Press-line integrators need an arm that takes oiled steel or aluminium blanks from a stack, carries them into a press and lays them down the right way round. The product is a linear handling robot with a vacuum gripper. It hangs on the slide of an overhead runway that the integrator builds for one customer's hall. He supplies the runway, cabinet and controls, and may later fit a gripper of his own.

When the arm is home, the press must be free. A blank may not fall if power or vacuum fails. An overrun at full speed, with the drive still pushing, may not damage the machine. Nobody can reach the guides during production, so greasing by hand is out.

The maker is a small builder of special machines. Its mills cannot take a frame longer than 2 m, and the volume does not pay for casting patterns or dies.

| Item | Target or limit |
|---|---|
| Blank | 1300 x 770 mm, up to 5 mm thick and up to 30 kg |
| Travel | 1500 mm level, 1600 mm vertical, 180° turn |
| Speed | 940 mm/s, 180°/s |
| Emergency stop | 12 m/s²; grip twice the need at -0.6 bar, friction 0.5 |
| Home, from the centre of the slide's screws | 1450 mm toward the press, 2000 mm behind |
| Height at home, lowest point to top | 2750 mm |
| Mass without blank | 500 kg |
| Supply | 3 x 400 V, motors up to 5.8 kW; air at 6 bar |
| Tool flange | ISO 9409-1-125-6-M10 |
| Runway slide | four M12 on 220 x 270 mm, two 10 mm dowels 220 mm apart; up to 60 mm thick; runway starts 250 mm behind the centre |
| Volume | 60 a year |
| Works cost, without runway and cabinet | 30,000 euro |

The designer's answer:

**What the blank and the press ask**

Three numbers set the size of everything. With both slides stopping at once, the gripper must hold 2 x 30 x (9.81 + 12 + 12/0.5) = 2750 N. The vertical axis must carry column, gripper and blank, which I estimate at 184 kg, or 1805 N. At full reach that load hangs about 2 m from the slide's screws.

**Leaving the press free**

| Choice | Taken | Rejected, and why |
|---|---|---|
| Level axis | The beam travels through a fixed carriage | A fixed beam with a travelling column: its end would stand about 530 + 1500 = 2030 mm out, against 1450 allowed |
| Vertical axis | One-piece column | A telescope needs a second set of guides; the plain column fits the height at 2485 mm |
| Drive | Rack and pinion | A screw of 20 mm lead must turn at 2820 rpm; a 32 mm screw 1.7 m long whirls near 1400 rpm. A broken belt would drop the column |

The carriage bolts flat onto the runway slide. The beam runs above it on two size 25 profile rails. At the beam's head, the blocks stay still and the column's rails move.

Rail length follows from the travel: 1500 + 494 over the carriage's blocks + 106 for both end stops = 2100 mm, so the beam's rails are 2120. Wider block spacing would lengthen the tail, which already stands 1782 mm behind the centre.

**A beam that sags little**

The beam is a 200 x 160 x 5 tube. With I of about 14.4 million mm⁴, the column's 1805 N on a 1775 mm overhang bends it by 1805 x 1775³ / (3 x 210,000 x 14.4 million) = 1.1 mm. The beam's own weight, its bending between the carriage's blocks and the guides add to that. With the beam's weight included, the most loaded carriage block carries an estimated 7.9 kN. The column is a 150 x 200 x 4 tube.

Both tubes are too long for the mill. Each gets narrow welded strips under its rails and a bed under its rack. The weldment is pressed straight within 0.3 mm, then only these strips are ground, in one set-up. The rail strips finish at 7.5 mm from 8 mm flats.

**One drive, used twice**

Both slides use the same 2.4 kW servo motor, 20:1 reduction, module 4 rack and 30-tooth pinion. This serves the cost limit: one motor, one pinion and one guide size to make or stock.

- Speed: 3000 rpm / 20 on a 60 mm pitch radius gives 942 mm/s.
- Rated thrust: 7.5 x 20 x 0.92 / 0.06 = 2300 N. The lift needs 1805 N.
- Peak thrust: the gearbox's 300 N m / 0.06 = 5000 N.
- Brake: 18 x 20 / 0.06 = 6000 N, over three times the hanging load.

The lift gearbox is coaxial. The carriage has a bevel gearbox, so that its motor lies along the beam.

The column hangs on one hardened pinion. Sharp inside corners could crack in hardening, so they are rounded first: 1.2 mm at the tooth roots, 2 mm at hub and recess, 0.25 mm in the keyway.

**Running into the ends**

A buffer stands 5 mm beyond each software limit. With the motor's inertia counted as 167 kg at the rack, the moving masses are about 555 kg level and 351 kg vertical.

- Level: 0.5 x 555 x 0.94² + 5000 x 0.048 = 485 J.
- Downward: 0.5 x 351 x 0.94² + 6805 x 0.048 = 482 J.

Hydraulic safety buffers, M33x1.5 with 48 mm stroke, are rated at 620 J for emergencies. An M45 body would not fit the 43.5 mm gap between beam and carriage, or between column and head plate. These buffers are for overruns only, never for the working cycle. The gearbox then takes about (5000 + 167 x 0.94² / 0.096) x 0.06 = 392 N m against its 300 N m; a higher emergency rating must be confirmed, or a larger gearbox fitted.

**Turning the blank**

A 400 W motor stands inside the column's foot and drives a 100:1 strain wave unit with a cross roller bearing. It gives 1.27 x 100 x 0.7 = 89 N m. Gripper and blank have an inertia of roughly 14 kg m², so 180°/s is reached in about half a second. A steel neck carries the standard flange.

**Gripping an oiled sheet**

Four flat cups of 150 mm do the holding. They seal at 145 mm: 4 x 16,510 mm² x 0.06 N/mm² = 3960 N. Cups of 125 mm, sealing at 120, would give 2710 N and just miss the 2750 N. Fourteen 15 mm cups steady the rim.

Six pneumatic fingers swing under the blank. Their tops lie 26 mm below the cups' lips, so a 5 mm blank can drop at most 21 mm. In a downward stop it lands with 30 x (9.81 + 12) x 0.021 = 13.7 J; the load on each finger's single M5 screw has still to be worked out. A check valve holds the vacuum for a while when power fails, and the bistable valves on the gripper keep their state.

Lengthwise, the fingers alone would let a loose blank slide off. So two steel stops on each end bar reach down to the fingers, 10 mm outside the blank. In an emergency stop it can slide 20 mm and strike them with 30 x 12 x 0.02 = 7.2 J. Two legs of 12 x 12 mm yield at 2 x 235 x 12³ / (4 x 77) = 2640 N, so they bend by 7.2 / (2640 - 360) = 0.003 m and hold it.

The frame is flat aluminium bar on edge, with windows, tied by slotted profile. With the fingers out, its greatest radius is √(635² + 416²) = 759 mm. The runway starts 780 mm from the column's axis. An overrun into home adds 53 mm, so a turned gripper can reach 812 mm and strike it: the carriage's holes for the slide must move 50 mm toward the tail, which the 1450 mm allows. At little over 32 mm, one would cut into a screw hole of the stop block.

**Lines that follow both slides**

Eight cables and the air tube cross from carriage to beam in an energy chain. It stands in a high bow and carries itself, so the site needs no trough. A second chain serves the column. The integrator's lines plug in on the carriage's side: at a panel, a motor socket and a hanging supply plug. Two pumps with distributors grease all eight blocks and both pinions.

**Pieces without patterns or dies**

| Pieces | Material | Process, and what it asks |
|---|---|---|
| Beam, column, mast, post | S235 tube | Sawn and welded |
| Rail strips, rack beds | S235 bright flat | Sawn, welded, ground in place, drilled through a template |
| Flanges, horn, guards, chain supports, end stops | S235 | Laser-cut, some bent; flanges faced after welding, end stops tapped |
| Stop dogs, blocks and lugs | S235 bar | Sawn and tapped; the dogs' step milled |
| Carriage, head plate, drive bracket, wrist housing, tool plate | 6061-T6 | Milled; seats and bores that work together cut in one set-up |
| Frame bars, cylinder plates | 6061-T6 | Laser-cut, drilled |
| Cross bars | 6063-T6 profile | Sawn, core tapped |
| Guides, deck, valve cover | 5052-H32 | Laser-cut; guides and cover bent |
| Fingers | 7075-T6 | Milled |
| Pinions | 16MnCr5 | Turned, hobbed, inside corners rounded, case hardened, bore ground |
| Tool neck, pinion washers | C45 | Turned |

Profile rails with their blocks, racks, motors, gearboxes, pump, valves, chains, cups and cylinders are bought.

**Building and servicing it**

1. Build the carriage with its drive, lower the beam onto it, then slide the two pinion shields in along the beam.
2. Fit head plate, lift drive and guard to the column on the bench, where the mesh can be reached. Hoist the column by its horn and bolt it to the beam's flange.
3. Push the wrist drive into the column from below, then screw on its neck.
4. Add the chains, pump, valves and lines, and last the gripper.

The wrist motor's plugs are reached behind a cover on the column. The gripper comes off with six M10 screws, once its plugs and hoses are undone.

**Check against the brief**

| Target | Verdict |
|---|---|
| Blank | Met: the rim cups end at 1259 x 745 mm; the finger rods stand 15 mm outside its edge, the end stops 10 mm |
| Travel | Met: 1500 mm, 1600 mm, 190° |
| Speed | Met: 942 mm/s, 180°/s |
| Grip in an emergency stop | Met by calculation, 3960 N against the 2750 N that both slides ask if they stop at 12 m/s² at once. To be tested on oiled sheet. Level braking takes 388 x 12 = 4660 N of 5000 N, too close to call until the mass is weighed |
| No fall without power or vacuum | Held lengthwise by the end stops, by calculation. From below not shown until the fingers' screws are proved for the drop. Both to be tested |
| Overrun | Slides: missed, a turned gripper can strike the runway at home, and the gearbox goes over its peak. The buffers take 485 J of 620 J by calculation; buffer data and masses to be confirmed. Wrist: missed, nothing stops it before it strains its conduits |
| Home | Met: 1289 mm toward the press at any wrist angle, 1782 mm behind |
| Height | Met: 2485 mm |
| Mass | Budget 365 kg, tally of the pieces about 414 kg; both under 500, to be weighed |
| Supply | Met: motors 2 x 2.4 + 0.4 + 0.55 = 5.75 kW; air at 6 bar |
| Flange, runway slide | Met: the neck's rim is turned to 160 mm, so a gripper can centre on it or in the 80 mm bore; at 158 mm only the bore would serve. The carriage has the slide's screws on 220 x 270 mm and dowels 220 mm apart |
| No greasing by hand | Met for guides and racks |
| Volume | Suits 60 a year: no patterns or dies |
| Works cost | Not costed, to be done before release; shared drives, standard sections and laser-cut parts serve it |

These weak spots stay open:

- The fingers and the end stops hang 36 mm below the cups' lips, so nest and stack need room beside the blank and beyond its ends. The integrator has yet to say if they have it.
- The wrist has software limits but no hard stop. It needs a buffered one at each end of its turn; the energy and the load on the strain wave unit, with the motor still pushing, have to be worked out. The model below has neither stop yet, and both must be in it before it is released.
- The chains rely on the stiffness of their lines to keep their wide bows. With the column fully down, the lift chain may rub the pinion guard above about 0.4 g, and an emergency stop reaches 1.2 g: it needs a guide there.
- The welded tubes are not stress relieved. They must be, before grinding, unless a trial pair stays straight.
- Two 24 V leads leave their connectors under the gripper's deck without glands. Each must get one.

design.py (build123d, millimetres) builds the pieces and their assembly, and ends with product, the parts list, where each made piece names the folder of its shop programs. Its other words: bodies: what moves as one, the first standing still; joins: how the copies of a body hold; joints: a tree, each at 0 in the pose drawn; loops: pins that close a linkage; couples: gears, screws, belts and cables; cables: drawn only; order: each copy with the way it comes from, and how far; show: about six seconds of the product at work; stands: false if it is held, hung or bolted down; mounted: what a wall, door or bench holds; part_of: the larger machine; carries: the load of its use; yearly: how many are made in a year; spec: the ratings, loads, sizes and flows of such a product; drives: what moves each axis; tools: tool points with their payload; unit: two parts of one bought reducer or screw; tolerances: datums, sizes and fits that matter, by piece. Part 1 of 5:

FILE: design.py
"""Cantilever linear robot with vacuum gripper: beam (axis 2), column (axis 3), wrist (axis 4) and six swing fingers."""

import math
from collections import defaultdict, namedtuple

from build123d import *


RIGHT, LEFT, BACK, FRONT, UP, DOWN = (1, 0, 0), (-1, 0, 0), (0, 1, 0), (0, -1, 0), (0, 0, 1), (0, 0, -1)
STANDING = (Align.CENTER, Align.CENTER, Align.MIN)
HERE, OVER, HALF_TURN = Location(), Rot(180, 0, 0), Rot(0, 0, 180)
CUT = Mode.SUBTRACT


def seat(origin, z=UP, x=RIGHT):
    """A mounting face: its origin, its outward normal and its x direction."""
    return Plane(origin, x_dir=x, z_dir=z).location


def corners(dx, dy, x=0, y=0):
    return [(x + i * dx / 2, y + j * dy / 2) for i in (-1, 1) for j in (-1, 1)]


def pair(dx, x=0, y=0):
    return [(x - dx / 2, y), (x + dx / 2, y)]


def polar(r, degrees):
    return r * math.cos(math.radians(degrees)), r * math.sin(math.radians(degrees))


def bolt_circle(d, count, start=0):
    return [polar(d / 2, start + 360 * k / count) for k in range(count)]


# ---------------------------------------------------------------- sizes: fasteners
THREAD_PITCH = {3: 0.5, 4: 0.7, 5: 0.8, 6: 1, 8: 1.25, 10: 1.5, 12: 1.75}
TAP_DRILL = {3: 2.5, 4: 3.3, 5: 4.2, 6: 5, 8: 6.8, 10: 8.5, 12: 10.2}
CLEARANCE = {3: 3.4, 4: 4.5, 5: 5.5, 6: 6.6, 8: 9, 10: 11, 12: 13.5}
CAP_HEAD = {3: (5.5, 2.5), 4: (7, 3), 5: (8.5, 4), 6: (10, 5), 8: (13, 6), 10: (16, 8), 12: (18, 10)}  # ISO 4762: head, key
G18, G14, G12 = (9.73, 0.907), (13.16, 1.337), (20.96, 1.814)  # ISO 228 pipe threads G1/8, G1/4, G1/2: diameter, pitch
RIVET_NUT = {5: (7, 12), 6: (9, 14), 8: (11, 16)}  # hole, length; where a tube's wall is thinner than the screw
DOWEL_D, DOWEL_L, DOWEL_PRESS = 8, 20, 0.03
DOWEL_BORE = DOWEL_D - DOWEL_PRESS  # reamed, in the piece that keeps the dowel
FIT = 0.04  # play of a spigot in its bore
WELD_LAND = 8  # room for a fillet of leg 5, throat 3.5

# ---------------------------------------------------------------- sizes: guides, size 25 to ISO 12090
RAIL_L, RAIL_W, RAIL_H, RAIL_PITCH, RAIL_Y = 2120, 23, 22, 60, 70
RAIL_HOLES = [(10 + RAIL_PITCH * k, 0) for k in range(36)]
RAIL_GRIP, COLUMN_RAIL_EXTRA = 13, (30, 20)  # the column's rails are so much longer at foot and top
STRIP_W, STRIP_T = 30, 7.5  # one under each rail, ground from a flat of 8
BLOCK_L, BLOCK_W, BLOCK_H, BLOCK_FLANGE = 84, 70, 36, 14
BLOCK_ALONG, BLOCK_ACROSS = 45, 57
DATUM_Y = -RAIL_Y - BLOCK_W / 2  # the shoulder on head plate and carriage that the front blocks lie against
GUIDE_H = STRIP_T + BLOCK_H
PLATE_T, BLOCK_GRIP = 20, 11

# ---------------------------------------------------------------- sizes: end stops and reference switches
STOP_Y, LUG_W, LUG_L = -12, 40, 90
BUFFER_D, BUFFER_PITCH, BUFFER_L, BUFFER_STROKE, OVERRUN = 33, 1.5, 140, 48, 5  # M33x1.5; its length is with the rod pushed in
BUFFER_ROD, BUTTON_D, BUTTON_H, BUFFER_NUT_D, BUFFER_NUT_H = 10, 25, 15, 39.6, 6.5
BUFFER_AXIS, BUFFER_HOLDER_H = 21, 41  # from the beam's wall or the head plate, within the height of the guides
SWITCH_L, SWITCH_W, SWITCH_H, SWITCH_Y = 52, 26, 12, 28
SWITCH_GAP = 10  # to the wall behind the target, the head of an M8 screw, which passes at 2
SWITCH_NEAR, SWITCH_FAR = 32, GUIDE_H - SWITCH_GAP + PLATE_T / 2  # the ends of its slots, from the sensing face
SWITCH_SCREWS, SWITCH_PORT = [(0, -7.5), (0, 7.5)], seat((26, SWITCH_W / 2, SWITCH_H / 2), BACK)

# ---------------------------------------------------------------- sizes: racks, pinions and their drives
MODULE, PRESSURE_ANGLE, BACKLASH = 4, 20, 0.2
TOOTH_PITCH = math.pi * MODULE
RACK_TEETH, RACK_W, RACK_H = 152, 40, 29.5
SEAT_W, SEAT_T = 30, 5.5
RACK_L, RACK_LINE = RACK_TEETH * TOOTH_PITCH, RACK_H - MODULE
RACK_HOLES, RACK_DOWELS = [(RACK_L / 2 + 120 * (k - 7.5), 0) for k in range(16)], pair(960, RACK_L / 2)
PINION_TEETH, PINION_W, PINION_L, PINION_HUB, PINION_BORE = 30, 42, 69, 60, 32
PINION_R = MODULE * PINION_TEETH / 2
PINION_RECESS_D, PINION_RECESS = 50, 18
PINION_ROOT_R, PINION_CORNER_R, KEYWAY_R = 1.2, 2, 0.25  # its inside corners, rounded before it is hardened
PINION_OUT = 85  # gearbox face to the pinion's outer face
KEY_W, KEY_H, KEY_L, KEY_SEAT, KEYWAY_TOP = 10, 8, 40, 11, 19.3  # DIN 6885 on a 32 shaft
KEY_Z = 41
WASHER_D, WASHER_T = 44, 6
GEAR_RATIO, GEARBOX_W, GEARBOX_L, GEARBOX_SPIGOT = 20, 130, 171, 90
GEARBOX_HOLES = bolt_circle(108, 4, 45)
ANGLE_L, ANGLE_AXIS = 185, 100  # of the angle gearbox: output axis to motor flange, output face to motor axis
Servo = namedtuple("Servo", "width length spigot circle screw flange shaft shaft_l journal")
BIG = Servo(140, 308, 130, 165, 10, 14, 24, 50, 30)  # IEC 60072 flange FF165
SMALL = Servo(60, 150, 50, 70, 5, 8, 14, 30, 16)
SHAFT_THREAD = (SMALL.shaft_l - 13, SMALL.shaft_l)  # DIN 332 M5 in the small motor's shaft

# ---------------------------------------------------------------- sizes: column
COLUMN_X, COLUMN_Y, COLUMN_WALL, COLUMN_R = 150, 200, 4, 8
COLUMN_Z, COLUMN_L, COLUMN_STRIP_Z = 300, 2180, 335
COLUMN_TOP = COLUMN_Z + COLUMN_L
COLUMN_AT = Pos(0, 0, COLUMN_Z)
LIFT = (-1590, 10)
DRIVE_Z, RACK_X = 505, 55
DRIVE_Y = -(COLUMN_Y / 2 + SEAT_T + RACK_LINE + PINION_R)
COLUMN_STRIPS = [seat((COLUMN_X / 2, y, COLUMN_STRIP_Z), RIGHT, UP) for y in (-RAIL_Y, RAIL_Y)]
COLUMN_RACK = seat((RACK_X, -COLUMN_Y / 2 - SEAT_T, DRIVE_Z - 6 * TOOTH_PITCH), FRONT, UP)
ACCESS_D, ACCESS = 18, COLUMN_RACK * Pos(0, 0, -SEAT_T - COLUMN_Y) * OVER  # plugged driver holes opposite the rack's screws
FACE = seat((-COLUMN_X / 2, 0, 0), LEFT, FRONT)  # the column's outer face: x toward the front, y up
SERVICE_D, SERVICE_HOLES = 50, corners(88, 60, 0, 450)  # at the wrist motor's plugs
SPARE_HOLES = pair(156, 0, 2250)
FOOT_T, FOOT_BORE, SHELF_X, SHELF_Y, SHELF_R = 13, 122, -50, -178, 55
ANVIL_OUT, TONGUE_W = 36, 60  # of horn and foot plate, where the buffers meet them
CAP_T, CAP_SCREW_Z, TAB_W, TAB_T, TAB_L = 5, 2412, 40, 8, 85
COVER_T, COVER_OUT, COVER_Z, COVER_LAP = 1.5, 20, (235, 658), 23
COVER_SCREWS = [(-62, 330), (-62, 638)]
COLUMN_SIDES = [seat((0, -COLUMN_Y / 2, 0), FRONT, RIGHT), seat((0, COLUMN_Y / 2, 0), BACK, LEFT)]
WRIST_GLANDS = [(-44, 1715), (-44, 1675)]
SWITCH_GLAND = COLUMN_SIDES[1] * Pos(30, 1330)
COLUMN_EARTH = COLUMN_SIDES[0] * Pos(-10, 1760) * Rot(0, 0, -90)

# ---------------------------------------------------------------- sizes: beam and head
BEAM_W, BEAM_H, BEAM_WALL, BEAM_R, BEAM_L, BEAM_Z = 200, 160, 5, 10, WELD_LAND + RAIL_L, 510
HEAD_X = COLUMN_X / 2 + GUIDE_H
PLUG_PROUD, TAIL_T = 2, 10
END_T, END_Z = 18, (-140, 118)  # the flange that carries the head
BEAM_X = HEAD_X + PLATE_T + END_T
BEAM_TOP, BEAM_UNDER = BEAM_Z + BEAM_H / 2, BEAM_Z - BEAM_H / 2
BEAM_AT = Pos(BEAM_X, 0, BEAM_Z)
BEAM_STRIPS = [seat((BEAM_X + WELD_LAND, y, BEAM_UNDER), DOWN) for y in (-RAIL_Y, RAIL_Y)]
HEAD = seat((HEAD_X, 0, BEAM_Z), RIGHT, BACK)
HEAD_LOW, HEAD_HIGH, HEAD_BACK, WING_Y, WING_HALF = -140, 160, 112, -263, 72
WING_ROOT, HEAD_R = -125, 6
DOG_T, DOG_W, DOG_L, DOG_H, DOG_CHAMFER, DOG_SCREWS = 15, 44, 60, 50, 2, pair(24)
DOG_AXIS, DOG_OUT = PLATE_T / 2 + BUFFER_AXIS, PLATE_T / 2 + BUFFER_HOLDER_H
NOTCH_HALF, NOTCH_R = 28, 12  # the lower stop dog's seat
NOTCH_DEPTH = COLUMN_Z + LIFT[1] + OVERRUN + BUFFER_STROKE + DOG_T - (BEAM_Z + HEAD_LOW)
HEAD_NOTCH = [(STOP_Y - NOTCH_HALF - NOTCH_DEPTH, HEAD_LOW), *pair(2 * NOTCH_HALF, STOP_Y, HEAD_LOW + NOTCH_DEPTH), (STOP_Y + NOTCH_HALF + NOTCH_DEPTH, HEAD_LOW)]
HEAD_DRIVE = (DRIVE_Y, DRIVE_Z - BEAM_Z)
HEAD_OUTLINE = [(HEAD_BACK, HEAD_LOW), (HEAD_BACK, HEAD_HIGH), (WING_ROOT + 8, HEAD_HIGH), (WING_Y, HEAD_DRIVE[1] + WING_HALF),
                (WING_Y, HEAD_DRIVE[1] - WING_HALF), (WING_ROOT + 8, HEAD_LOW), *HEAD_NOTCH]
HEAD_RADII = [NOTCH_R if corner in HEAD_NOTCH[1:3] else HEAD_R for corner in HEAD_OUTLINE]
HEAD_BLOCKS = corners(2 * RAIL_Y, 210, 0, 10)
HEAD_SCREWS, HEAD_DOWELS = corners(2 * RAIL_Y, 222, 0, -11), pair(2 * RAIL_Y)
LIFT_SWITCH = Pos(COLUMN_X / 2 + SWITCH_GAP, SWITCH_Y, BEAM_Z + HEAD_HIGH)
BEAM_EARTH = Pos(575, -30, BEAM_TOP) * Rot(0, 0, -90)
LIFT_DRIVE = seat((HEAD_X, DRIVE_Y, DRIVE_Z), LEFT, BACK)
LIFT_MOTOR = LIFT_DRIVE * Pos(0, 0, -GEARBOX_L) * HALF_TURN
DOGS = [seat((HEAD_X + PLATE_T / 2, STOP_Y, BEAM_Z + z), way, x) for z, way, x in ((HEAD_LOW + NOTCH_DEPTH, DOWN, BACK), (HEAD_HIGH, UP, FRONT))]
HORN = seat((COLUMN_X / 2, STOP_Y, DOGS[1].position.Z + DOG_T - LIFT[0] + OVERRUN + BUFFER_STROKE), FRONT)
HORN_TOP, HORN_NOSE, HORN_NOSE_H, HORN_EYE = 2472, 73, 36, 17
GUARD_T, GUARD_X, GUARD_H = 2, 29, 148
GUARD = seat((HEAD_X - PLATE_T / 2, WING_Y, DRIVE_Z), FRONT)
GUARD_SCREWS = [(0, -55), (0, 0), (0, 55)]
TAIL = seat((BEAM_X + BEAM_L + PLUG_PROUD, 0, BEAM_Z), RIGHT, BACK)
TAIL_ARM = TAIL * Pos(-50, 40) * Rot(0, 0, 202)
TAIL_ARM_L, TAIL_ARM_W, TAIL_ARM_T, TAIL_BUFFER, TAIL_SCREWS = 180, 54, 15, 150, pair(36)

# ---------------------------------------------------------------- sizes: carriage of axis 2
REACH = (-1500, 0)
CARRIAGE_X, CARRIAGE_L, CARRIAGE_Y, CARRIAGE_STEP, CARRIAGE_R = 480, (-250, 260), (-115, 300), 4, 12
BAY_HALF, BAY_Y, MAST_WING_X, MAST_WING_Y = 165, -55, 380, (140, 216)
CARRIAGE_OUTLINE = [(CARRIAGE_L[0], CARRIAGE_Y[0]), (-BAY_HALF, CARRIAGE_Y[0]), (-BAY_HALF, BAY_Y), (BAY_HALF, BAY_Y), (BAY_HALF, CARRIAGE_Y[0]),
                    (CARRIAGE_L[1], CARRIAGE_Y[0]), (CARRIAGE_L[1], RAIL_Y), *[(MAST_WING_X, y) for y in MAST_WING_Y],
                    *[(x, CARRIAGE_Y[1]) for x in (BAY_HALF, CARRIAGE_L[0])]]
CARRIAGE = Pos(CARRIAGE_X, 0, BEAM_UNDER - GUIDE_H)
CARRIAGE_BLOCKS = corners(410, 2 * RAIL_Y)
RUNWAY_HOLES, RUNWAY_DOWELS = corners(220, 270, 50, 110), pair(220, 50, 110)  # four M12 and two dowels 10, from the slide of axis 1
SUNK_GRIP = 9  # under the M10 heads, which lie 1 below the carriage's seat
STOP, STOP_L, STOP_SCREWS = Pos(0, STOP_Y), 80, pair(50)
REACH_SWITCH = seat((CARRIAGE_L[1], SWITCH_Y, GUIDE_H - SWITCH_GAP), RIGHT, DOWN)
BRACKET_W, BRACKET_H, BRACKET_AXIS, BRACKET_Y = 180, 140, 74, 188
BRACKET_FOOT = BRACKET_Y - PLATE_T / 2
BRACKET_SCREWS, BRACKET_DOWELS = pair(156) + pair(110), pair(50)
BRACKET_TOP = seat((0, BRACKET_H - BRACKET_AXIS, 13), BACK)
SHIELD_SCREWS = [pair(50, side * BRACKET_W / 4) for side in (1, -1)]
REACH_DRIVE = CARRIAGE * seat((0, BRACKET_Y, BRACKET_AXIS), FRONT)
ANGLE_INPUT = seat((ANGLE_L, 0, -ANGLE_AXIS), LEFT, DOWN)
REACH_MOTOR = REACH_DRIVE * ANGLE_INPUT
LEDGE_W, LEDGE_T = 50, 9.5
LEDGE_Z = CARRIAGE.position.Z + BRACKET_AXIS + PINION_R + RACK_LINE
BEAM_RACK = seat((CARRIAGE_X - 16 * TOOTH_PITCH, (BEAM_W + LEDGE_W) / 2, LEDGE_Z), DOWN)
CARRIAGE_SOCKET, CARRIAGE_EARTH = Pos(-222, 252) * Rot(0, 0, -90), Pos(-235, 196) * HALF_TURN
REACH_GREASE_BLOCK, REACH_GREASE_PUMP = Pos(-160, 248) * Rot(0, 0, -90), Pos(-100, 233)
TUBE_GROOVE, GROOVE_W, GROOVE_L, GROOVE_R, GROOVE_DEPTH, TUBE_PITCH = Pos(-135, STOP_Y), 16, 110, 6, 5, 6  # two grease tubes pass under the buffers' way

# ---------------------------------------------------------------- sizes: energy chains and their brackets
LINK_PITCH, LINK_W, LINK_H, LINK_CHEEK, LINK_BAR, CHAIN_RADIUS = 67, 200, 62, 6, 33.5, 125  # the radius is that of its stops
LINK_BEND = math.degrees(2 * math.asin(LINK_PITCH / (2 * CHAIN_RADIUS)))
PEG_R, PEG_D, PEG_SLOT = 20, 8, 8.5  # a link's stop peg, and its slot in the next link
LINK_PLAY = math.degrees((PEG_SLOT - PEG_D) / 2 / PEG_R)
CHAIN_Y, END_BAR_T, END_FOOT = -285, 10, LINK_H / 2 + 2
END_LINK_HOLES = [(0, y) for y in (-78, 0, 78)]
SHEET_T, WEB_T = 6, 8
LIFT_LINKS, CHAIN_LEAN, LEANING_HINGES, CHAIN_CROWN = 32, 3.5, 7, 18
HUNG_LINKS = 3  # held on the hanger, so that the falling run keeps off the pinion guard as the beam starts and stops
ARM_X, ARM_SCREW_Z, HANGER_SCREW_Z = 442, 915, 1816
ARM = seat((ARM_X, 0, 0), LEFT, FRONT)
ARM_OUTLINE = [(-45, 762), (43, 762), (400, 885), (400, 962), (-45, 962)]
POST_W, POST_WALL, POST_L, POST_FOOT_T = 40, 3, 360, 8
POST = Pos(ARM_X + POST_W / 2, 8, BEAM_TOP)
POST_SCREWS = corners(30, 80, 8)
CHEEK_W, CHEEK_Z, CHEEK_H, CHEEK_GAP = 61, 885, 305, 4
HANGER_Z, HANGER_EDGE, HANGER_LIP = (1780, 1866, 2080), 397, 55
HANGER_SCREWS = corners(140, 50, 0, 1823)
SUPPORT_X, SUPPORT_W, SUPPORT_TOP, SUPPORT_OUT, SUPPORT_KNEE = 750, 116, 354, 195, 90
SUPPORT = seat((SUPPORT_X, -BEAM_W / 2, BEAM_Z), FRONT)
SUPPORT_SCREWS = corners(92, 24, 0, 25)
TABLE = Pos(SUPPORT_X, -BEAM_W / 2, BEAM_Z + SUPPORT_TOP)
REACH_LINKS, FOOT_LINKS, RISING_LINKS, BOW_HINGES, TILTING_HINGES, REACH_CROWN = 39, 7, 9, 13, 4, 31
FOOT_BEND, CHAIN_FALL, HELD_LINKS = 15.5, -121.5, (3, 6)
REACH_CHAIN_START = (836, CHAIN_Y, 970)
CRADLE, CRADLE_W = Pos(REACH_CHAIN_START), 180
RIB, RIB_W, RIB_FOOT, RIB_SCREWS = TABLE * Pos(20, -148, WEB_T), 70, 135, [(0, 85), (0, 118)]
MAST, MAST_H, MAST_SCREWS = Pos(796, 178, CARRIAGE.position.Z), 654, corners(76, 26)
MAST_TOP = MAST * Pos(0, 0, MAST_H)
ANCHOR_W, ANCHOR_L, ANCHOR_OUT, ANCHOR_UP, ANCHOR_LEG = 40, 208, 119, 84, 44
ANCHOR = seat((MAST.position.X, CHAIN_Y - LINK_W / 2 + ANCHOR_L, MAST_TOP.position.Z), FRONT)
PANEL_W, PANEL_H, PANEL_LEAN, PANEL_TURN = 130, 215, 15, 45
PANEL = Pos(716, -396, 897) * Rot(0, PANEL_LEAN, 0) * Rot(0, 0, -PANEL_TURN) * Rot(90, 0, 0)
PANEL_PAD, PAD_W, PAD_H, PANEL_SCREWS = Pos(48, 158, -SHEET_T), 88, 104, [(34, -40), (34, 40)]
PANEL_SOCKETS, PANEL_SOCKET_SCREWS, PANEL_AIR = [Pos(42, y) for y in (95, 172)], [(-12, -30), (-12, 30)], Pos(20, 36)
SOCKET_GLAND, SOCKET_GLAND_L = Pos(-24, 0, 32) * Rot(0, -PANEL_TURN, 0), 20
SOCKET_W, SOCKET_H, SOCKET_SCREWS = 60, 42, pair(74)
LOOSE_HOOD = Pos(884, -245, 738) * Rot(0, -10, 0)
PUMP_COUPLING, COUPLING_L = Pos(612, -142, 680), 110

# ---------------------------------------------------------------- sizes: units on beam and column
FLANGE_T = 5  # of the bought units' feet
PUMP = Pos(1860, 0, BEAM_TOP)
PUMP_FEET, MOUNT_H, PUMP_AXIS, PUMP_W, PUMP_H = corners(250, 172), 22, 128, 156, 176
PUMP_X = (-172, -135, 75, 172, 257)  # fan cowl, motor, pump body, end cover
PUMP_INLET, VANE_BORE, VANE_ROTOR = (135, -35, PUMP_AXIS + PUMP_H / 2), 96, 82
PUMP_SHAFT = seat((0, 0, PUMP_AXIS), RIGHT, BACK)
PUMP_GLAND = seat((-16, -PUMP_W / 2 - 24, PUMP_AXIS - 56), DOWN)
CHECK_VALVE_L, ELBOW_H, NOZZLE_L = 140, 22, 42
NOZZLE = seat((0, 0, ELBOW_H), LEFT, UP)
CABLE_CLIPS, CLIP_H, CLIP_SCREW = [Pos(840 + 220 * k, -65, BEAM_TOP) for k in range(4)], 22, [(0, 13)]
FILTER = Pos(770, 35, BEAM_TOP)
FILTER_L, FILTER_AXIS, FILTER_SCREWS = 110, 26, [(0, -32), (0, 32)]
GREASE_BLOCK, GREASE_SCREWS = Pos(278, -20, BEAM_TOP), pair(84)
GREASE_PORTS, GREASE_H = [(-32 + 16 * k, 0) for k in range(5)], 48
GREASE_PUMP, GREASE_PUMP_SCREWS, GREASE_PUMP_H = Pos(360, 15, BEAM_TOP), [(0, -32), (0, 32)], 95
SENSOR_BOX = ARM * Pos(48, 872, SHEET_T) * Rot(0, 0, 90)
SENSOR_BOX_SCREWS, SENSOR_PORTS = pair(136), [(x, y) for x in (-42, -14, 14, 42) for y in (-13, 13)]
BOX_W, BOX_H, BOX_D, BOX_WALL, LID_D = 200, 298, 62, 4, 28
BOX = FACE * Pos(0, 2017)
BOX_SCREWS, LID_SCREWS = corners(140, 240), corners(176, 274)
BOX_GLANDS = [seat((BOX_W / 2, y, 30), RIGHT, BACK) for y in (-3, -54, -110)]
BOX_VENT = seat((BOX_W / 2, 99, 30), RIGHT, BACK)
BOARD_W, BOARD_H, BOARD_T = 144, 250, 1.6
BOARD, BOARD_HOLES = Pos(-20, 0, 14), corners(114, 238, -9) + [(-66, 0), (48, -49), (48, 49)]
BOARD_TERMINALS = [(65, y) for y in (29, -32, -83, 112, 78)]  # X1 to X5
VALVE_PLATE_T, VALVE_PLATE_W, VALVE_PLATE_Y = 8, 176, (-220, 195)
VALVE_PLATE = FACE * Pos(0, 1260)
VALVE_PLATE_SCREWS = corners(156, 130, 0, 2)
VACUUM_VALVE, VACUUM_VALVE_SCREWS, VACUUM_AXIS = Pos(0, 142, VALVE_PLATE_T), corners(24, 92), 70
VACUUM_TEE, VACUUM_BODY = -130, (112, 76, 62)
PILOT_PORTS = [seat((x, -VACUUM_BODY[1] / 2, VACUUM_AXIS), FRONT) for x in (18, 44)]
PILOT_MOUTH = seat((0, 20, 16), BACK)
AIR_VALVES, AIR_VALVE_SCREWS, SUB_BASE, AIR_PORT_H = Pos(-3, 5, VALVE_PLATE_T), pair(108), (92, 40, 33), 86
REGULATOR, REGULATOR_SCREWS, REGULATOR_AXIS = Pos(77, -10, VALVE_PLATE_T), [(0, -32), (0, 32)], seat((0, 0, 53), RIGHT, BACK)
VACUUM_SWITCH = VACUUM_VALVE * seat((VACUUM_TEE, -55, VACUUM_AXIS), FRONT)
OUTLET_BOX, OUTLET_SCREWS, OUTLET_H, OUTLET_D = Pos(0, -140, VALVE_PLATE_T), corners(60, 140), 124, 62
OUTLETS = [OUTLET_BOX * Pos(x, 0, OUTLET_D) * Rot(0, 0, 90) for x in (62, 4)]
OUTLET_CONDUIT, OUTLET_GLAND = (seat((x, -OUTLET_H / 2, 32), FRONT) for x in (-62, 70))
BASE_H, HOOD_L, HOOD_W, HOOD_H = 29, 93, 43, 72  # heavy connector, size 16B
BASE_SCREWS, BASE_CUTOUT = corners(103, 32), (82, 35)  # four M4 and the panel cut-out of a 16B bulkhead base
HOOD_SIDE = seat((-HOOD_L / 2, 0, 46), LEFT, BACK)
CONDUIT_D, CONDUIT_THREAD, CONDUIT_GLAND_L = 28, 32, 26

# ---------------------------------------------------------------- sizes: wrist
WRIST_H = 60
WRIST_Z = COLUMN_Z - FOOT_T - WRIST_H
WRIST_SCREWS, WRIST_DOWELS, WRIST_GRIP = corners(96, 150), [(0, -82), (0, 82)], 28
WAVE_Z, WAVE_BODY, WAVE_FLANGE, WAVE_SEAT, WAVE_H, WAVE_BORE = 225, 113, 138, 37, 53, 81  # strain wave unit, size 32
WAVE_SCREWS, WAVE_OUTPUT, WAVE_PILOT = bolt_circle(125, 8, 22.5), bolt_circle(55, 6), 30
ADAPTER_D, ADAPTER_T, ADAPTER_SCREWS = 108, 14, bolt_circle(96, 4, 45)
HUB_FLOOR = 4  # of the wave generator
NECK_D, NECK_FLOOR = 100, 17
WRIST_SWITCH, NECK_TARGET = seat((0, NECK_D / 2 + SWITCH_GAP, WRIST_Z), DOWN, BACK), seat((0, NECK_D / 2, WAVE_Z - 7), BACK)
SWITCH_WAY, SWITCH_WAY_D = (27, 86), 13  # its cable rises into the column
WRIST_FRONT_SCREW = seat((-35, -COLUMN_Y / 2, 42), FRONT)
TOOL_D, TOOL_T, TOOL_BORE, TOOL_SCREWS, TOOL_DOWEL = 160, 12, 80, bolt_circle(125, 6, 30), [(62.5, 0)]  # ISO 9409-1-125-6-M10
TOOL_DOWEL_D, TOOL_SLOT_L = 10, 12  # the spigot centres the gripper, and the dowel only turns it true, in a radial slot

# ---------------------------------------------------------------- sizes: gripper
BAR_L, BAR_H, BAR_T, BAR_Z, FRAME_Y, SPINE_Y = 1200, 70, 12, 85, 355, 80
BAR_TOP = BAR_Z + BAR_H
TOOL_PLATE_L, TOOL_PLATE_W, TOOL_PLATE_T, TOOL_SPIGOT = 220, 190, 15, 4
TOOL_Z = BAR_TOP + TOOL_PLATE_T
TOOL_PLATE_X = (-95, -60, 60, 95)
SIDE_BARS = [turn * seat((0, -FRAME_Y, BAR_Z), FRONT) for turn in (HERE, HALF_TURN)]
END_BARS = [turn * seat((-BAR_L / 2 - BAR_T, 0, BAR_Z), LEFT, FRONT) for turn in (HERE, HALF_TURN)]
END_HANDS = (1, -1)  # the ends mirror each other
SPINES = [turn * seat((0, -SPINE_Y - BAR_T / 2, BAR_Z), FRONT) for turn in (HERE, HALF_TURN)]
BAR_EDGE, BAR_SOLE = seat((0, BAR_H, -BAR_T / 2), BACK), seat((0, 0, -BAR_T / 2), FRONT)
BAR_END_Y = (10, 58)
END_BAR_SCREWS = [(s * x, y) for s in (-1, 1) for x in (SPINE_Y, FRAME_Y - BAR_T / 2) for y in BAR_END_Y]
SLOT_Y, SLOT_H = 34, 34
SIDE_SLOTS = [(-346, -172), (-92, -32), (32, 92), (172, 346)]
END_SLOTS = [(-325, -235), (-175, -100), (-55, 55), (140, 300)]
SPINE_SLOTS = [(-565, -510), (-420, -330), (-290, -205), (205, 290), (330, 420), (510, 565)]
SIDE_CUPS, END_CUPS, SPINE_CUPS = (-389, -139, 139, 389), (336, 105, -205), (-170, 170)
Station = namedtuple("Station", "width height screw screws sleeve rod top nipple cup_d cup_h")  # a cup, its holder and its spring plunger
LIGHT = Station(34, 20, 5, pair(22), 10, 6, 45, (5, THREAD_PITCH[5]), 15, 6)
HEAVY = Station(50, 30, 6, pair(34), 16, 10, 55, G14, 150, 20)
HOLDER_Y, CUP_LIP, TIP_L = 20, -69, 22
CROSS_X, CROSS_W, CROSS_THREAD = 475, 40, 22  # profile 40 x 40, slot 8
CROSS_L = FRAME_Y - BAR_T - SPINE_Y - BAR_T / 2
CROSS_SCREWS = pair(2 * CROSS_X, 0, BAR_H - CROSS_W / 2)
CROSS_Y = SPINE_Y + BAR_T / 2 + CROSS_L / 2
GUIDE_T, GUIDE_INSET, GUIDE_KNEE = 2, 18, 6
SIDE_GUIDE_L, SIDE_GUIDES, SIDE_FLARE = 206, (-264, 0, 264), (24, 30)  # the flare's width and slope
END_GUIDES, END_FLARE = {"short": (-290, 134), "medium": (222, 196), "long": (-26, 232)}, (42, 20)  # middle, length
EDGE_STOP_X, EDGE_STOP_T, EDGE_STOP_Y, EDGE_STOP_W, EDGE_STOP_L, EDGE_STOP_Z = 434, 3, 42, 48, 186, (-72, 34)
EDGE_STOP_SCREWS = pair(24)
END_STOPS, END_STOP_W, END_STOP_OUT, END_STOP_SCREWS = (-334, 310), 12, 48, [(0, 20), (0, 50)]  # their legs stand 10 outside a blank of 1300
CYLINDER_X, CYLINDER_Y, CYLINDER_D, CYLINDER_L, ROD_D, ROD_FLATS = (-530, 0, 530), 408, 48, 90, 16, 12
CYLINDERS = [Pos(x, s * CYLINDER_Y, BAR_TOP) * turn for s, turn in ((-1, HERE), (1, HALF_TURN)) for x in CYLINDER_X]
CYLINDER_SCREWS, CYLINDER_PORTS, PORT_H = [(0, -16), (0, 16)], pair(26), 32
CYLINDER_PLATE_T = 15
CYLINDER_PLATE_SCREWS = pair(44, 0, CYLINDER_Y - FRAME_Y + BAR_T / 2)
FINGER_L, FINGER_W, FINGER_T, FINGER_FLOOR, FINGER_SINK = 105, 16, 10, 8, 11.2
FINGER_ANGLES, SWING = (90, 0, 0, 0, 0, 0), 90
MANIFOLD_L, MANIFOLD_W, MANIFOLD_H, MANIFOLD_BORE, MANIFOLD_AXIS = 110, 35, 25, 11.8, 14
MANIFOLD_PORTS, MANIFOLD_SCREWS = [(-35 + 16 * k, MANIFOLD_AXIS) for k in range(6)], pair(80)
MANIFOLD_INLET = seat((-MANIFOLD_L / 2, MANIFOLD_AXIS, 10), LEFT, BACK)
MANIFOLD_X = 375
AIR_MANIFOLDS = [Pos(-MANIFOLD_X, y, BAR_TOP) * HALF_TURN for y in (-SPINE_Y, SPINE_Y)]
VACUUM_MANIFOLDS = [Pos(i * CROSS_X, j * CROSS_Y, BAR_TOP) * Rot(0, 0, 90 * j) for i, j in ((-1, -1), (-1, 1), (1, 1))]
FITTING_H = 18
DECK_T, DECK_X = 6, (255, 425)
DECK = Pos(0, 0, BAR_TOP + DECK_T)
DECK_SCREWS = [(x, y) for x in DECK_X for y in (-SPINE_Y, SPINE_Y)]
INLETS = [Pos(103, -245), Pos(200, -200) * Rot(0, 0, 90)]
CONDUIT_ELBOW, CONDUIT_ELBOW_SCREWS, CONDUIT_ELBOW_H = Pos(575, -228), [(0, -32), (0, 32)], 34
ZONE_VALVES, ZONE_VALVE_SCREWS = Pos(345, 0), [(0, -108), (0, 108)]
HOSE_HOLE, HOSE_HOLE_D, ELBOW_HOLE_D = (345, -160), 44, 34
VALVE_COVER, VALVE_COVER_L, VALVE_COVER_W, VALVE_COVER_APRON, SPACER_L = Pos(340, 0), 200, 418, 24, 60
VALVE_COVER_SCREWS, TUBE_SLOT_W = corners(160, 360), 16
ZONE_PORTS, ZONE_PORT_Z, ZONE_W = (-60, -30, 0, 30, 60), 24, 110
TUBE_SLOTS = [Pos((-1 if y else 1) * (VALVE_COVER_L - GUIDE_T) / 2, y) * Plane.YZ.location for y in ZONE_PORTS]
HUB, HUB_SCREWS = SPINES[1] * Pos(MANIFOLD_X, 52, -BAR_T) * OVER, pair(130)
SIDE_SENSOR_X, END_SENSOR_X, LENS_Y = 200, -160, 22
# One looks down inside the frame, the other outside, between two guides.
PART_SENSORS = [SIDE_BARS[1] * BAR_EDGE * Pos(SIDE_SENSOR_X, 0), END_BARS[0] * BAR_EDGE * Pos(END_SENSOR_X, 0) * HALF_TURN]

# ---------------------------------------------------------------- sizes: rivet nuts (thread, points, face)
BEAM_TARGET, COLUMN_TARGET = (switch * seat((-SWITCH_GAP, 0, SWITCH_H / 2), RIGHT, BACK) for switch in (CARRIAGE * REACH_SWITCH, LIFT_SWITCH))
COVER_NUTS = [(5, [(sign * x, z) for x, z in COVER_SCREWS], side) for side, sign in zip(COLUMN_SIDES, (1, -1))]
BEAM_NUTS = [(6, PUMP_FEET, PUMP), (8, POST_SCREWS, POST), (8, SUPPORT_SCREWS, SUPPORT), (8, [(0, 0)], BEAM_TARGET)]
COLUMN_NUTS = [(6, HANGER_SCREWS, FACE), (5, BOX_SCREWS, BOX), (6, VALVE_PLATE_SCREWS, VALVE_PLATE), (8, [(0, 0)], COLUMN_TARGET),
               (5, [(0, 0)], COLUMN_EARTH), *COVER_NUTS]


# ---------------------------------------------------------------- features
def span(size):
    return size if isinstance(size, tuple) else (-size / 2, size / 2)


def pad(x, y, z, r=0, on=HERE, mode=Mode.ADD):
    """A rectangle with corner radius r, extruded. Each size is (from, to), or a width about the middle."""
    (x0, x1), (y0, y1) = span(x), span(y)
    with BuildSketch() as sketch, Locations(((x0 + x1) / 2, (y0 + y1) / 2)):
        RectangleRounded(x1 - x0, y1 - y0, r) if r else Rectangle(x1 - x0, y1 - y0)
    prism(sketch.sketch, span(z), on, mode)


def prism(sketch, z, on=HERE, mode=Mode.ADD):
    extrude(on * Pos(0, 0, z[0]) * sketch, amount=z[1] - z[0], dir=Plane(on).z_dir, mode=mode)


def outline(points, r=0):
    """A sketch through the points; r rounds every corner, or is a radius for each."""
    radii = r if isinstance(r, list) else [r] * len(points)
    stops = [(Vector(p), radius) for p, radius in zip(points, radii)]
    if sum(a[0] * b[1] - a[1] * b[0] for a, b in zip(points, points[1:] + points[:1])) < 0:
        stops.reverse()
    arcs = []
    for (before, _), (p, radius), (after, _) in zip(stops[-1:] + stops, stops, stops[1:] + stops[:1]):
        a, b = (before - p).normalized(), (after - p).normalized()
        half = math.radians(a.get_angle(b)) / 2
        run = radius / math.tan(half)
        arcs.append([p + a * run, p + (a + b).normalized() * (radius / math.sin(half) - radius), p + b * run] if radius else [p])
    with BuildSketch() as sketch:
        with BuildLine():
            for arc, following in zip(arcs, arcs[1:] + arcs[:1]):
                if len(arc) == 3:
                    ThreePointArc(*arc)
                Line(arc[-1], following[0])
        make_face()
    return sketch.sketch


def octagon(w, h, cut):
    half = [(w / 2, cut - h / 2), (w / 2, h / 2 - cut), (w / 2 - cut, h / 2), (cut - w / 2, h / 2)]
    return outline(half + [(-x, -y) for x, y in half])


def hexagon(flats):
    return outline(bolt_circle(flats / math.cos(math.pi / 6), 6))


def boss(d, z, points=((0, 0),), on=HERE, mode=Mode.ADD):
    with Locations(*[on * Pos(x, y, z[0]) for x, y in points]):
        Cylinder(d / 2, z[1] - z[0], align=STANDING, mode=mode)


def holes(d, z, points=((0, 0),), on=HERE):
    boss(d, z, points, on, CUT)


def tapped(d, depth, points=((0, 0),), on=HERE):
    """Blind threads down from a face, drilled three pitches deeper."""
    holes(d, (-depth, 0), points, on)
    holes(TAP_DRILL[d], (-depth - 3 * THREAD_PITCH[d], 0), points, on)


def turned(profile, on=HERE, mode=Mode.ADD, r=0):
    """A profile of (diameter, z), revolved; r rounds its corners as in an outline."""
    section = on * Plane.XZ.location * outline([(d / 2, z) for d, z in profile], r)
    return revolve(section, Axis(on.position, Plane(on).z_dir), mode=mode)


def folded(points, t):
    """The section of a bent sheet: one face runs through the points, the metal lies to its left, inside radius t."""
    ways = [(Vector(b) - Vector(a)).normalized() for a, b in zip(points, points[1:])]
    other, near, far = [], [], []
    for point, a, b in zip(points, ways[:1] + ways, ways + ways[-1:]):
        shifted = Vector(point) + Vector(UP).cross(a + b) * (t / (1 + a.dot(b)))
        turn = round(a.cross(b).Z, 6)
        other.append((shifted.X, shifted.Y))
        near.append(turn and (2 * t if turn > 0 else t))
        far.append(turn and (t if turn > 0 else 2 * t))
    return outline(points + other[::-1], near + far[::-1])


ALONG_X = Plane.YZ.location  # sketches in (y, z), extruded along x
ALONG_Y = Plane.XZ.location  # sketches in (x, z), extruded along -y


# ---------------------------------------------------------------- beam
def make_beam():
    own = BEAM_AT.inverse()
    wall = (-BEAM_WALL - 1, 0)
    with BuildPart() as beam:
        pad(BEAM_W, BEAM_H, (0, BEAM_L), BEAM_R, ALONG_X)
        pad(BEAM_W - 2 * BEAM_WALL, BEAM_H - 2 * BEAM_WALL, (0, BEAM_L), BEAM_R - BEAM_WALL, ALONG_X, CUT)
        for points, on in ((FILTER_SCREWS, FILTER), (GREASE_SCREWS, GREASE_BLOCK), (GREASE_PUMP_SCREWS, GREASE_PUMP), ([(0, 0)], BEAM_EARTH),
                           *[(CLIP_SCREW, clip) for clip in CABLE_CLIPS]):
            holes(5, wall, points, own * on)
        for d, points, on in BEAM_NUTS:
            holes(RIVET_NUT[d][0], wall, points, own * on)
        for strip in BEAM_STRIPS:  # run-out for the rail screws' taps
            holes(CLEARANCE[6], wall, RAIL_HOLES, own * strip)
    return beam.part


def make_rail_strip():
    with BuildPart() as strip:
        pad((0, RAIL_L), STRIP_W, (0, STRIP_T))
        holes(6, (0, STRIP_T), RAIL_HOLES)
    return strip.part


def make_end_plate():
    """A flange on the tube's end, welded all round with throat 3.5: the rated reach thrust gives a stress range of 19 MPa in the seam."""
    with BuildPart() as plate:
        pad(BEAM_W + 2 * WELD_LAND, END_Z, (0, END_T), 15)
        holes(CLEARANCE[12], (0, END_T), HEAD_SCREWS)
        holes(DOWEL_BORE, (0, END_T), HEAD_DOWELS)
    return plate.part


def make_tail_plate():
    with BuildPart() as plate:
        pad(BEAM_W - 2 * BEAM_WALL - 0.4, BEAM_H - 2 * BEAM_WALL - 0.4, (0, TAIL_T), BEAM_R - BEAM_WALL)
        holes(10, (0, TAIL_T), TAIL_SCREWS, TAIL.inverse() * TAIL_ARM)
    return plate.part


def make_tail_arm():
    """Carries a buffer for the slide of axis 1, which is left out with its runway."""
    with BuildPart() as arm:
        pad((-40, TAIL_ARM_L), TAIL_ARM_W, (0, TAIL_ARM_T), 4)
        holes(CLEARANCE[10], (0, TAIL_ARM_T), TAIL_SCREWS)
        holes(8, (0, TAIL_ARM_T), [(TAIL_BUFFER, 0)])
    return arm.part


def rack_bed(width, t):
    """Ground after welding with the rail strips, so that the mesh holds over the whole stroke."""
    with BuildPart() as bed:
        pad((0, round(RACK_L)), width, (-t, 0))
        holes(CLEARANCE[8], (-t, 0), RACK_HOLES)
        holes(DOWEL_BORE, (-t, 0), RACK_DOWELS)
    return bed.part


def make_rack_ledge():
    return rack_bed(LEDGE_W, LEDGE_T)


def make_rack_seat():
    return rack_bed(SEAT_W, SEAT_T)


def make_buffer_lug():
    """Welded along both sides with throat 3.5, so that its end stays free for the lock nut; the tap is run through again afterwards."""
    with BuildPart() as lug:
        pad((BUFFER_AXIS - BUFFER_HOLDER_H, BUFFER_AXIS), LUG_W, (-LUG_L, 0))
        holes(BUFFER_D, (-LUG_L, 0))
    return lug.part


def make_head_plate():
    """Carries the column's four blocks; its wing is set forward, is the shoulder for two of them and carries the gearbox."""
    y, z = HEAD_DRIVE
    block_holes = [p for at in HEAD_BLOCKS for p in corners(BLOCK_ACROSS, BLOCK_ALONG, *at)]
    with BuildPart() as plate:
        prism(outline(HEAD_OUTLINE, HEAD_RADII), (-PLATE_T, PLATE_T))
        pad((DATUM_Y, 200), 400, (-PLATE_T, 0), mode=CUT)
        pad((-300, WING_ROOT), 400, (0, PLATE_T), mode=CUT)
        holes(GEARBOX_SPIGOT, (-PLATE_T, 0), [HEAD_DRIVE])
        lead_in(GEARBOX_SPIGOT, Pos(y, z))
        holes(CLEARANCE[8], (-PLATE_T, 0), GEARBOX_HOLES, Pos(y, z))
        holes(CLEARANCE[8], (0, PLATE_T), block_holes)
        holes(15, (BLOCK_GRIP, PLATE_T), block_holes)
        holes(12, (0, PLATE_T), HEAD_SCREWS)
        holes(DOWEL_D, (0, PLATE_T), HEAD_DOWELS)
        tapped(4, 10, SWITCH_SCREWS, HEAD.inverse() * LIFT_SWITCH * Pos(SWITCH_FAR, 0))
        for dog in DOGS:
            tapped(10, 23, DOG_SCREWS, HEAD.inverse() * dog)
        tapped(5, 12, GUARD_SCREWS, HEAD.inverse() * GUARD)
    return plate.part


def lead_in(d, on=HERE):
    """A chamfer of 0.5 at the mouth of a bore."""
    turned([(0, 0), (d + 1, 0), (d, -0.5), (0, -0.5)], on, CUT)


def make_stop_dog():
    """Its flange is screwed to the head plate's edge; its heel holds the buffer and bears on the plate's face."""
    heel = DOG_T - DOG_H
    with BuildPart() as dog:
        pad(DOG_W, (-DOG_OUT, DOG_L - DOG_OUT), (heel, DOG_T))
        chamfer(dog.edges().group_by(Axis.Y)[0].sort_by(Axis.Z)[-1], DOG_CHAMFER)  # clears the welds of foot plate and horn
        pad(DOG_W, PLATE_T, (heel, 0), mode=CUT)
        holes(CLEARANCE[10], (0, DOG_T), DOG_SCREWS)
        holes(BUFFER_D, (heel, DOG_T), [(0, -DOG_AXIS)])
    return dog.part


def make_pinion_guard():
    nose, half = GUARD_X - GUARD.position.X, GUARD_H / 2
    with BuildPart() as guard:
        prism(folded([(PLATE_T / 2, GUARD_T), (nose, GUARD_T), (nose, WING_Y + COLUMN_Y / 2 + 4)], GUARD_T), span(GUARD_H - 10), ALONG_Y)
        deep = WING_Y + COLUMN_Y / 2 + SEAT_T + RACK_H + 4
        prism(folded([(half, deep), (half, GUARD_T), (-half, GUARD_T), (-half, deep)], GUARD_T), (nose + 5, -PLATE_T / 2 - 1), ALONG_X)
        holes(CLEARANCE[5], (0, GUARD_T), GUARD_SCREWS)
        holes(7, (-GUARD_T, 0), on=seat((RACK_X - GUARD.position.X, half, WING_Y - DRIVE_Y), BACK))  # grease tube
    return guard.part


# ---------------------------------------------------------------- carriage
def make_carriage():
    """Its underside lies flat on the slide of axis 1; the steps on its two tongues are the shoulder for two blocks, and its wing carries the mast."""
    block_holes = [p for at in CARRIAGE_BLOCKS for p in corners(BLOCK_ALONG, BLOCK_ACROSS, *at)]
    through = (-PLATE_T, CARRIAGE_STEP)
    with BuildPart() as plate:
        prism(outline(CARRIAGE_OUTLINE, CARRIAGE_R), through)
        pad(2 * MAST_WING_X, (DATUM_Y, CARRIAGE_Y[1]), (0, CARRIAGE_STEP), mode=CUT)
        pad(GROOVE_W, GROOVE_L, (-GROOVE_DEPTH, 0), GROOVE_R, TUBE_GROOVE, CUT)
        holes(CLEARANCE[8], through, block_holes)
        holes(15, (-PLATE_T, -BLOCK_GRIP), block_holes)
        for points, dowels, on in ((STOP_SCREWS, [(0, 0)], STOP), (BRACKET_SCREWS, BRACKET_DOWELS, Pos(0, BRACKET_FOOT))):
            holes(CLEARANCE[10], through, points, on)
            holes(18, (-PLATE_T, -SUNK_GRIP), points, on)
            holes(DOWEL_BORE, through, dowels, on)
        holes(12, through, RUNWAY_HOLES)
        holes(10, through, RUNWAY_DOWELS)
        holes(8, through, MAST_SCREWS, CARRIAGE.inverse() * MAST)
        tapped(4, 10, SWITCH_SCREWS, REACH_SWITCH * Pos(SWITCH_FAR, 0))
        for points, on in ((SOCKET_SCREWS, CARRIAGE_SOCKET), ([(0, 0)], CARRIAGE_EARTH), (GREASE_SCREWS, REACH_GREASE_BLOCK), (GREASE_PUMP_SCREWS, REACH_GREASE_PUMP)):
            holes(5, through, points, on)
    return plate.part

def make_drive_bracket():
    foot = seat((0, -BRACKET_AXIS, PLATE_T / 2), FRONT)
    with BuildPart() as bracket:
        pad(BRACKET_W, (-BRACKET_AXIS, BRACKET_H - BRACKET_AXIS), (0, PLATE_T), 4)
        holes(GEARBOX_SPIGOT, (0, PLATE_T))
        lead_in(GEARBOX_SPIGOT, OVER)
        holes(CLEARANCE[8], (0, PLATE_T), GEARBOX_HOLES)
        tapped(10, 24, BRACKET_SCREWS, foot)
        holes(DOWEL_D, (-13, 0), BRACKET_DOWELS, foot)
        for points in SHIELD_SCREWS:
            tapped(5, 12, points, BRACKET_TOP)
    return bracket.part


def make_pinion_shield():
    """One of two halves, stepped under the rack and over the grease tubes, so that it slides out along the beam."""
    half, low, top = BRACKET_W / 2, 7 - BRACKET_AXIS, BRACKET_TOP.position.Y
    with BuildPart() as shield:
        prism(folded([(0.5, top), (half, top), (half, low)], GUARD_T), (6, 79))
        pad(2 * BRACKET_W, (PINION_R - MODULE - 3, BRACKET_H), (40, 81), mode=CUT)
        pad(2 * BRACKET_W, (low, low + 7), (6, 35), mode=CUT)
        holes(CLEARANCE[5], (0, GUARD_T), SHIELD_SCREWS[0], BRACKET_TOP)
    return shield.part


def make_mirrored_pinion_shield():
    return mirror(make_pinion_shield(), Plane.YZ)


def make_stop_block():
    with BuildPart() as block:
        pad(STOP_L, LUG_W, (0, LUG_W))
        holes(10, (0, LUG_W), STOP_SCREWS)
        holes(DOWEL_D, (0, 13))
    return block.part


# ---------------------------------------------------------------- rack and pinion
def make_rack():
    slope, root = math.tan(math.radians(PRESSURE_ANGLE)), 1.25 * MODULE
    narrow, wide = TOOTH_PITCH / 4 - root * slope, TOOTH_PITCH / 4 + MODULE * slope
    tooth = [(narrow, RACK_LINE - root), (wide, RACK_H), (TOOTH_PITCH - wide, RACK_H), (TOOTH_PITCH - narrow, RACK_LINE - root)]
    teeth = [(k * TOOTH_PITCH + x, z) for k in range(RACK_TEETH) for x, z in tooth]
    with BuildPart() as rack:
        with BuildSketch(Plane.XZ.offset(-RACK_W / 2)):
            Polygon((0, 0), (RACK_L, 0), (RACK_L, RACK_LINE - root), *teeth[::-1], (0, RACK_LINE - root), align=None)
        extrude(amount=RACK_W)
        tapped(8, 13, RACK_HOLES, OVER)
        holes(DOWEL_D, (0, 15), RACK_DOWELS)
    return rack.part


def tooth_gap():
    """The room between two involute teeth, about the x axis."""
    alpha = math.radians(PRESSURE_ANGLE)
    base, root, tip = PINION_R * math.cos(alpha), PINION_R - 1.25 * MODULE, PINION_R + 1.1 * MODULE

    def half_gap(r):
        roll = math.acos(min(base / r, 1))
        return math.degrees((TOOTH_PITCH / 2 + BACKLASH) / (2 * PINION_R) - math.tan(alpha) + alpha + math.tan(roll) - roll)

    radii = [base + (tip - base) * (k / 5) ** 1.5 for k in range(6)]
    flank, centre = half_gap(base), root + PINION_ROOT_R  # each root corner is an arc that touches flank and root circle
    floor = flank - math.degrees(math.asin(PINION_ROOT_R / centre))
    heel = math.sqrt(centre ** 2 - PINION_ROOT_R ** 2)
    middle = Vector(polar(centre, floor)) + Vector(polar(PINION_ROOT_R, (floor + flank) / 2 + 135))
    with BuildSketch() as gap:
        with BuildLine():
            for side in (-1, 1):
                ThreePointArc(polar(root, side * floor), (middle.X, side * middle.Y), polar(heel, side * flank))
                Line(polar(heel, side * flank), polar(base, side * flank))
                Spline(*[polar(r, side * half_gap(r)) for r in radii])
            ThreePointArc(polar(root, -floor), (root, 0), polar(root, floor))
            Line(polar(tip, -half_gap(tip)), polar(tip, half_gap(tip)))
        make_face()
    return gap.sketch


PINION_TIP = 2 * (PINION_R + MODULE)
PINION_OUTSIDE = [(PINION_TIP - 1, 0), (PINION_TIP, -0.5), (PINION_TIP, 0.5 - PINION_W), (PINION_TIP - 1, -PINION_W),
                  (PINION_HUB, -PINION_W), (PINION_HUB, 1 - PINION_L), (PINION_HUB - 2, -PINION_L)]
PINION_INSIDE = [(PINION_RECESS_D + 1, 0), (PINION_RECESS_D, -0.5), (PINION_RECESS_D, -PINION_RECESS), (PINION_BORE, -PINION_RECESS),
                 (PINION_BORE, 1 - PINION_L), (PINION_BORE + 2, -PINION_L)]


def make_pinion():
    gap, profile = tooth_gap(), PINION_OUTSIDE + PINION_INSIDE[::-1]
    inside = [(PINION_HUB, -PINION_W), (PINION_RECESS_D, -PINION_RECESS)]
    with BuildPart() as pinion:
        turned(profile, r=[PINION_CORNER_R if corner in inside else 0 for corner in profile])
        pad((0, KEYWAY_TOP), KEY_W, (-PINION_L, -PINION_RECESS), KEYWAY_R, mode=CUT)
        cutter = extrude(gap, PINION_W, dir=DOWN, mode=Mode.PRIVATE)
        with PolarLocations(0, PINION_TEETH, 180 / PINION_TEETH):
            add(cutter, mode=CUT)
    return pinion.part


WASHER_OUTSIDE = [(WASHER_D - 1, WASHER_T), (WASHER_D, WASHER_T - 0.5), (WASHER_D, 0)]


def make_pinion_washer():
    with BuildPart() as washer:
        turned(WASHER_OUTSIDE + [(0, 0), (0, WASHER_T)])
        holes(CLEARANCE[12], (0, WASHER_T))
    return washer.part


# ---------------------------------------------------------------- column
def make_column():
    own = COLUMN_AT.inverse()
    wall, behind_rack = (-COLUMN_WALL - 1, 0), own * COLUMN_RACK * Pos(0, 0, -SEAT_T)
    with BuildPart() as column:
        pad(COLUMN_X, COLUMN_Y, (0, COLUMN_L), COLUMN_R)
        pad(COLUMN_X - 2 * COLUMN_WALL, COLUMN_Y - 2 * COLUMN_WALL, (0, COLUMN_L), COLUMN_R - COLUMN_WALL, mode=CUT)
        holes(SERVICE_D, wall, SERVICE_HOLES, own * FACE)
        holes(CLEARANCE[8], wall, RACK_HOLES, behind_rack)
        holes(DOWEL_D, wall, RACK_DOWELS, behind_rack)
        holes(ACCESS_D, wall, RACK_HOLES, own * ACCESS)
        holes(5, wall, SPARE_HOLES, own * FACE)
        for strip in COLUMN_STRIPS:
            holes(CLEARANCE[6], wall, RAIL_HOLES, own * strip)
        for d, points, on in COLUMN_NUTS:
            holes(RIVET_NUT[d][0], wall, points, own * on)
        holes(16, wall, WRIST_GLANDS, own * COLUMN_SIDES[0])
        holes(16, wall, on=own * SWITCH_GLAND)
        holes(CLEARANCE[8], (-COLUMN_Y, 0), [(0, CAP_SCREW_Z)], own * COLUMN_SIDES[0])
    return column.part


def make_foot_plate():
    """Its shelf keeps the conduits off the gripper, and is rounded so that their hoods pass it as the wrist turns; its tongue meets the lower buffer."""
    x, y = COLUMN_X / 2, COLUMN_Y / 2
    front, rear = STOP_Y - TONGUE_W / 2, STOP_Y + TONGUE_W / 2
    tongue = [(x, front), (x + ANVIL_OUT, front), (x + ANVIL_OUT, rear), (x, rear)]
    with BuildPart() as plate:
        prism(outline([*tongue, (x, y), (-x, y), (-x, -y), (SHELF_X, -y), (SHELF_X, SHELF_Y), (x, SHELF_Y)], [COLUMN_R] * 8 + [SHELF_R] * 2), (0, FOOT_T))
        holes(FOOT_BORE, (0, FOOT_T))
        holes(10, (0, FOOT_T), WRIST_SCREWS)
        holes(DOWEL_BORE, (0, FOOT_T), WRIST_DOWELS)
        holes(SWITCH_WAY_D, (0, FOOT_T), [SWITCH_WAY])
    return plate.part


def make_column_cap():
    with BuildPart() as cap:
        pad(COLUMN_X, COLUMN_Y, (0, CAP_T), COLUMN_R)
    return cap.part


def make_stop_horn():
    """Its heel meets the upper buffer; the eye in its nose takes the 16 pin of the hoist's shackle."""
    top, eye = HORN_TOP - HORN.position.Z, HORN_NOSE_H / 2
    points = [(0, 0), (ANVIL_OUT, 0), (ANVIL_OUT, top - HORN_NOSE_H), (HORN_NOSE, top - HORN_NOSE_H), (HORN_NOSE, top), (0, top)]
    with BuildPart() as horn:
        prism(outline(points, [0, 2, 6, 10, 6, 0]), span(PLATE_T))
        holes(HORN_EYE, span(PLATE_T), [(HORN_NOSE - eye, top - eye)])
    return horn.part


def make_cap_tab():
    with BuildPart() as tab:
        drop = COLUMN_TOP - CAP_SCREW_Z
        prism(outline([(-TAB_W / 2, drop - TAB_L), (TAB_W / 2, drop - TAB_L), (TAB_W / 2, drop), (-TAB_W / 2, drop)], [8, 8, 0, 0]), (-TAB_T, 0))
        holes(8, (-TAB_T, 0))
    return tab.part


def make_service_cover():
    half, (low, high) = COLUMN_Y / 2 + COVER_T, COVER_Z
    with BuildPart() as cover:
        prism(folded([(half, -COVER_LAP), (half, COVER_OUT), (-half, COVER_OUT), (-half, -COVER_LAP)], COVER_T), (4 - high + low, 0), ALONG_Y)
        prism(folded([(high - low, 0.5), (high - low, COVER_OUT), (high - low - 20, COVER_OUT)], COVER_T), span(COLUMN_Y - 6), ALONG_X)
        pad(2 * half, (0, COLUMN_Z + 5 - low), (-COVER_LAP, 0), mode=CUT)
        holes(CLEARANCE[5], span(2 * half), [(z - low, -x - COLUMN_X / 2) for x, z in COVER_SCREWS], ALONG_X)
    return cover.part


def make_chain_hanger():
    """The moving end of the column's chain is screwed to it."""
    low, step, high = (z - HANGER_Z[0] for z in HANGER_Z)
    own = Pos(0, -HANGER_Z[0])
    with BuildPart() as hanger:
        prism(folded([(HANGER_EDGE, -HANGER_LIP), (HANGER_EDGE, SHEET_T), (-COLUMN_Y / 2, SHEET_T)], SHEET_T), (-high, low), ALONG_Y)
        pad((-COLUMN_Y, -CHAIN_Y - LINK_W / 2), (step, high + 20), (0, SHEET_T), 5, mode=CUT)
        holes(CLEARANCE[6], (0, SHEET_T), HANGER_SCREWS, own)
        for k in (0, HUNG_LINKS - 1):
            holes(6, (0, SHEET_T), END_LINK_HOLES, own * Pos(-CHAIN_Y, HANGER_SCREW_Z + k * LINK_PITCH) * Rot(0, 0, 90))
    return hanger.part
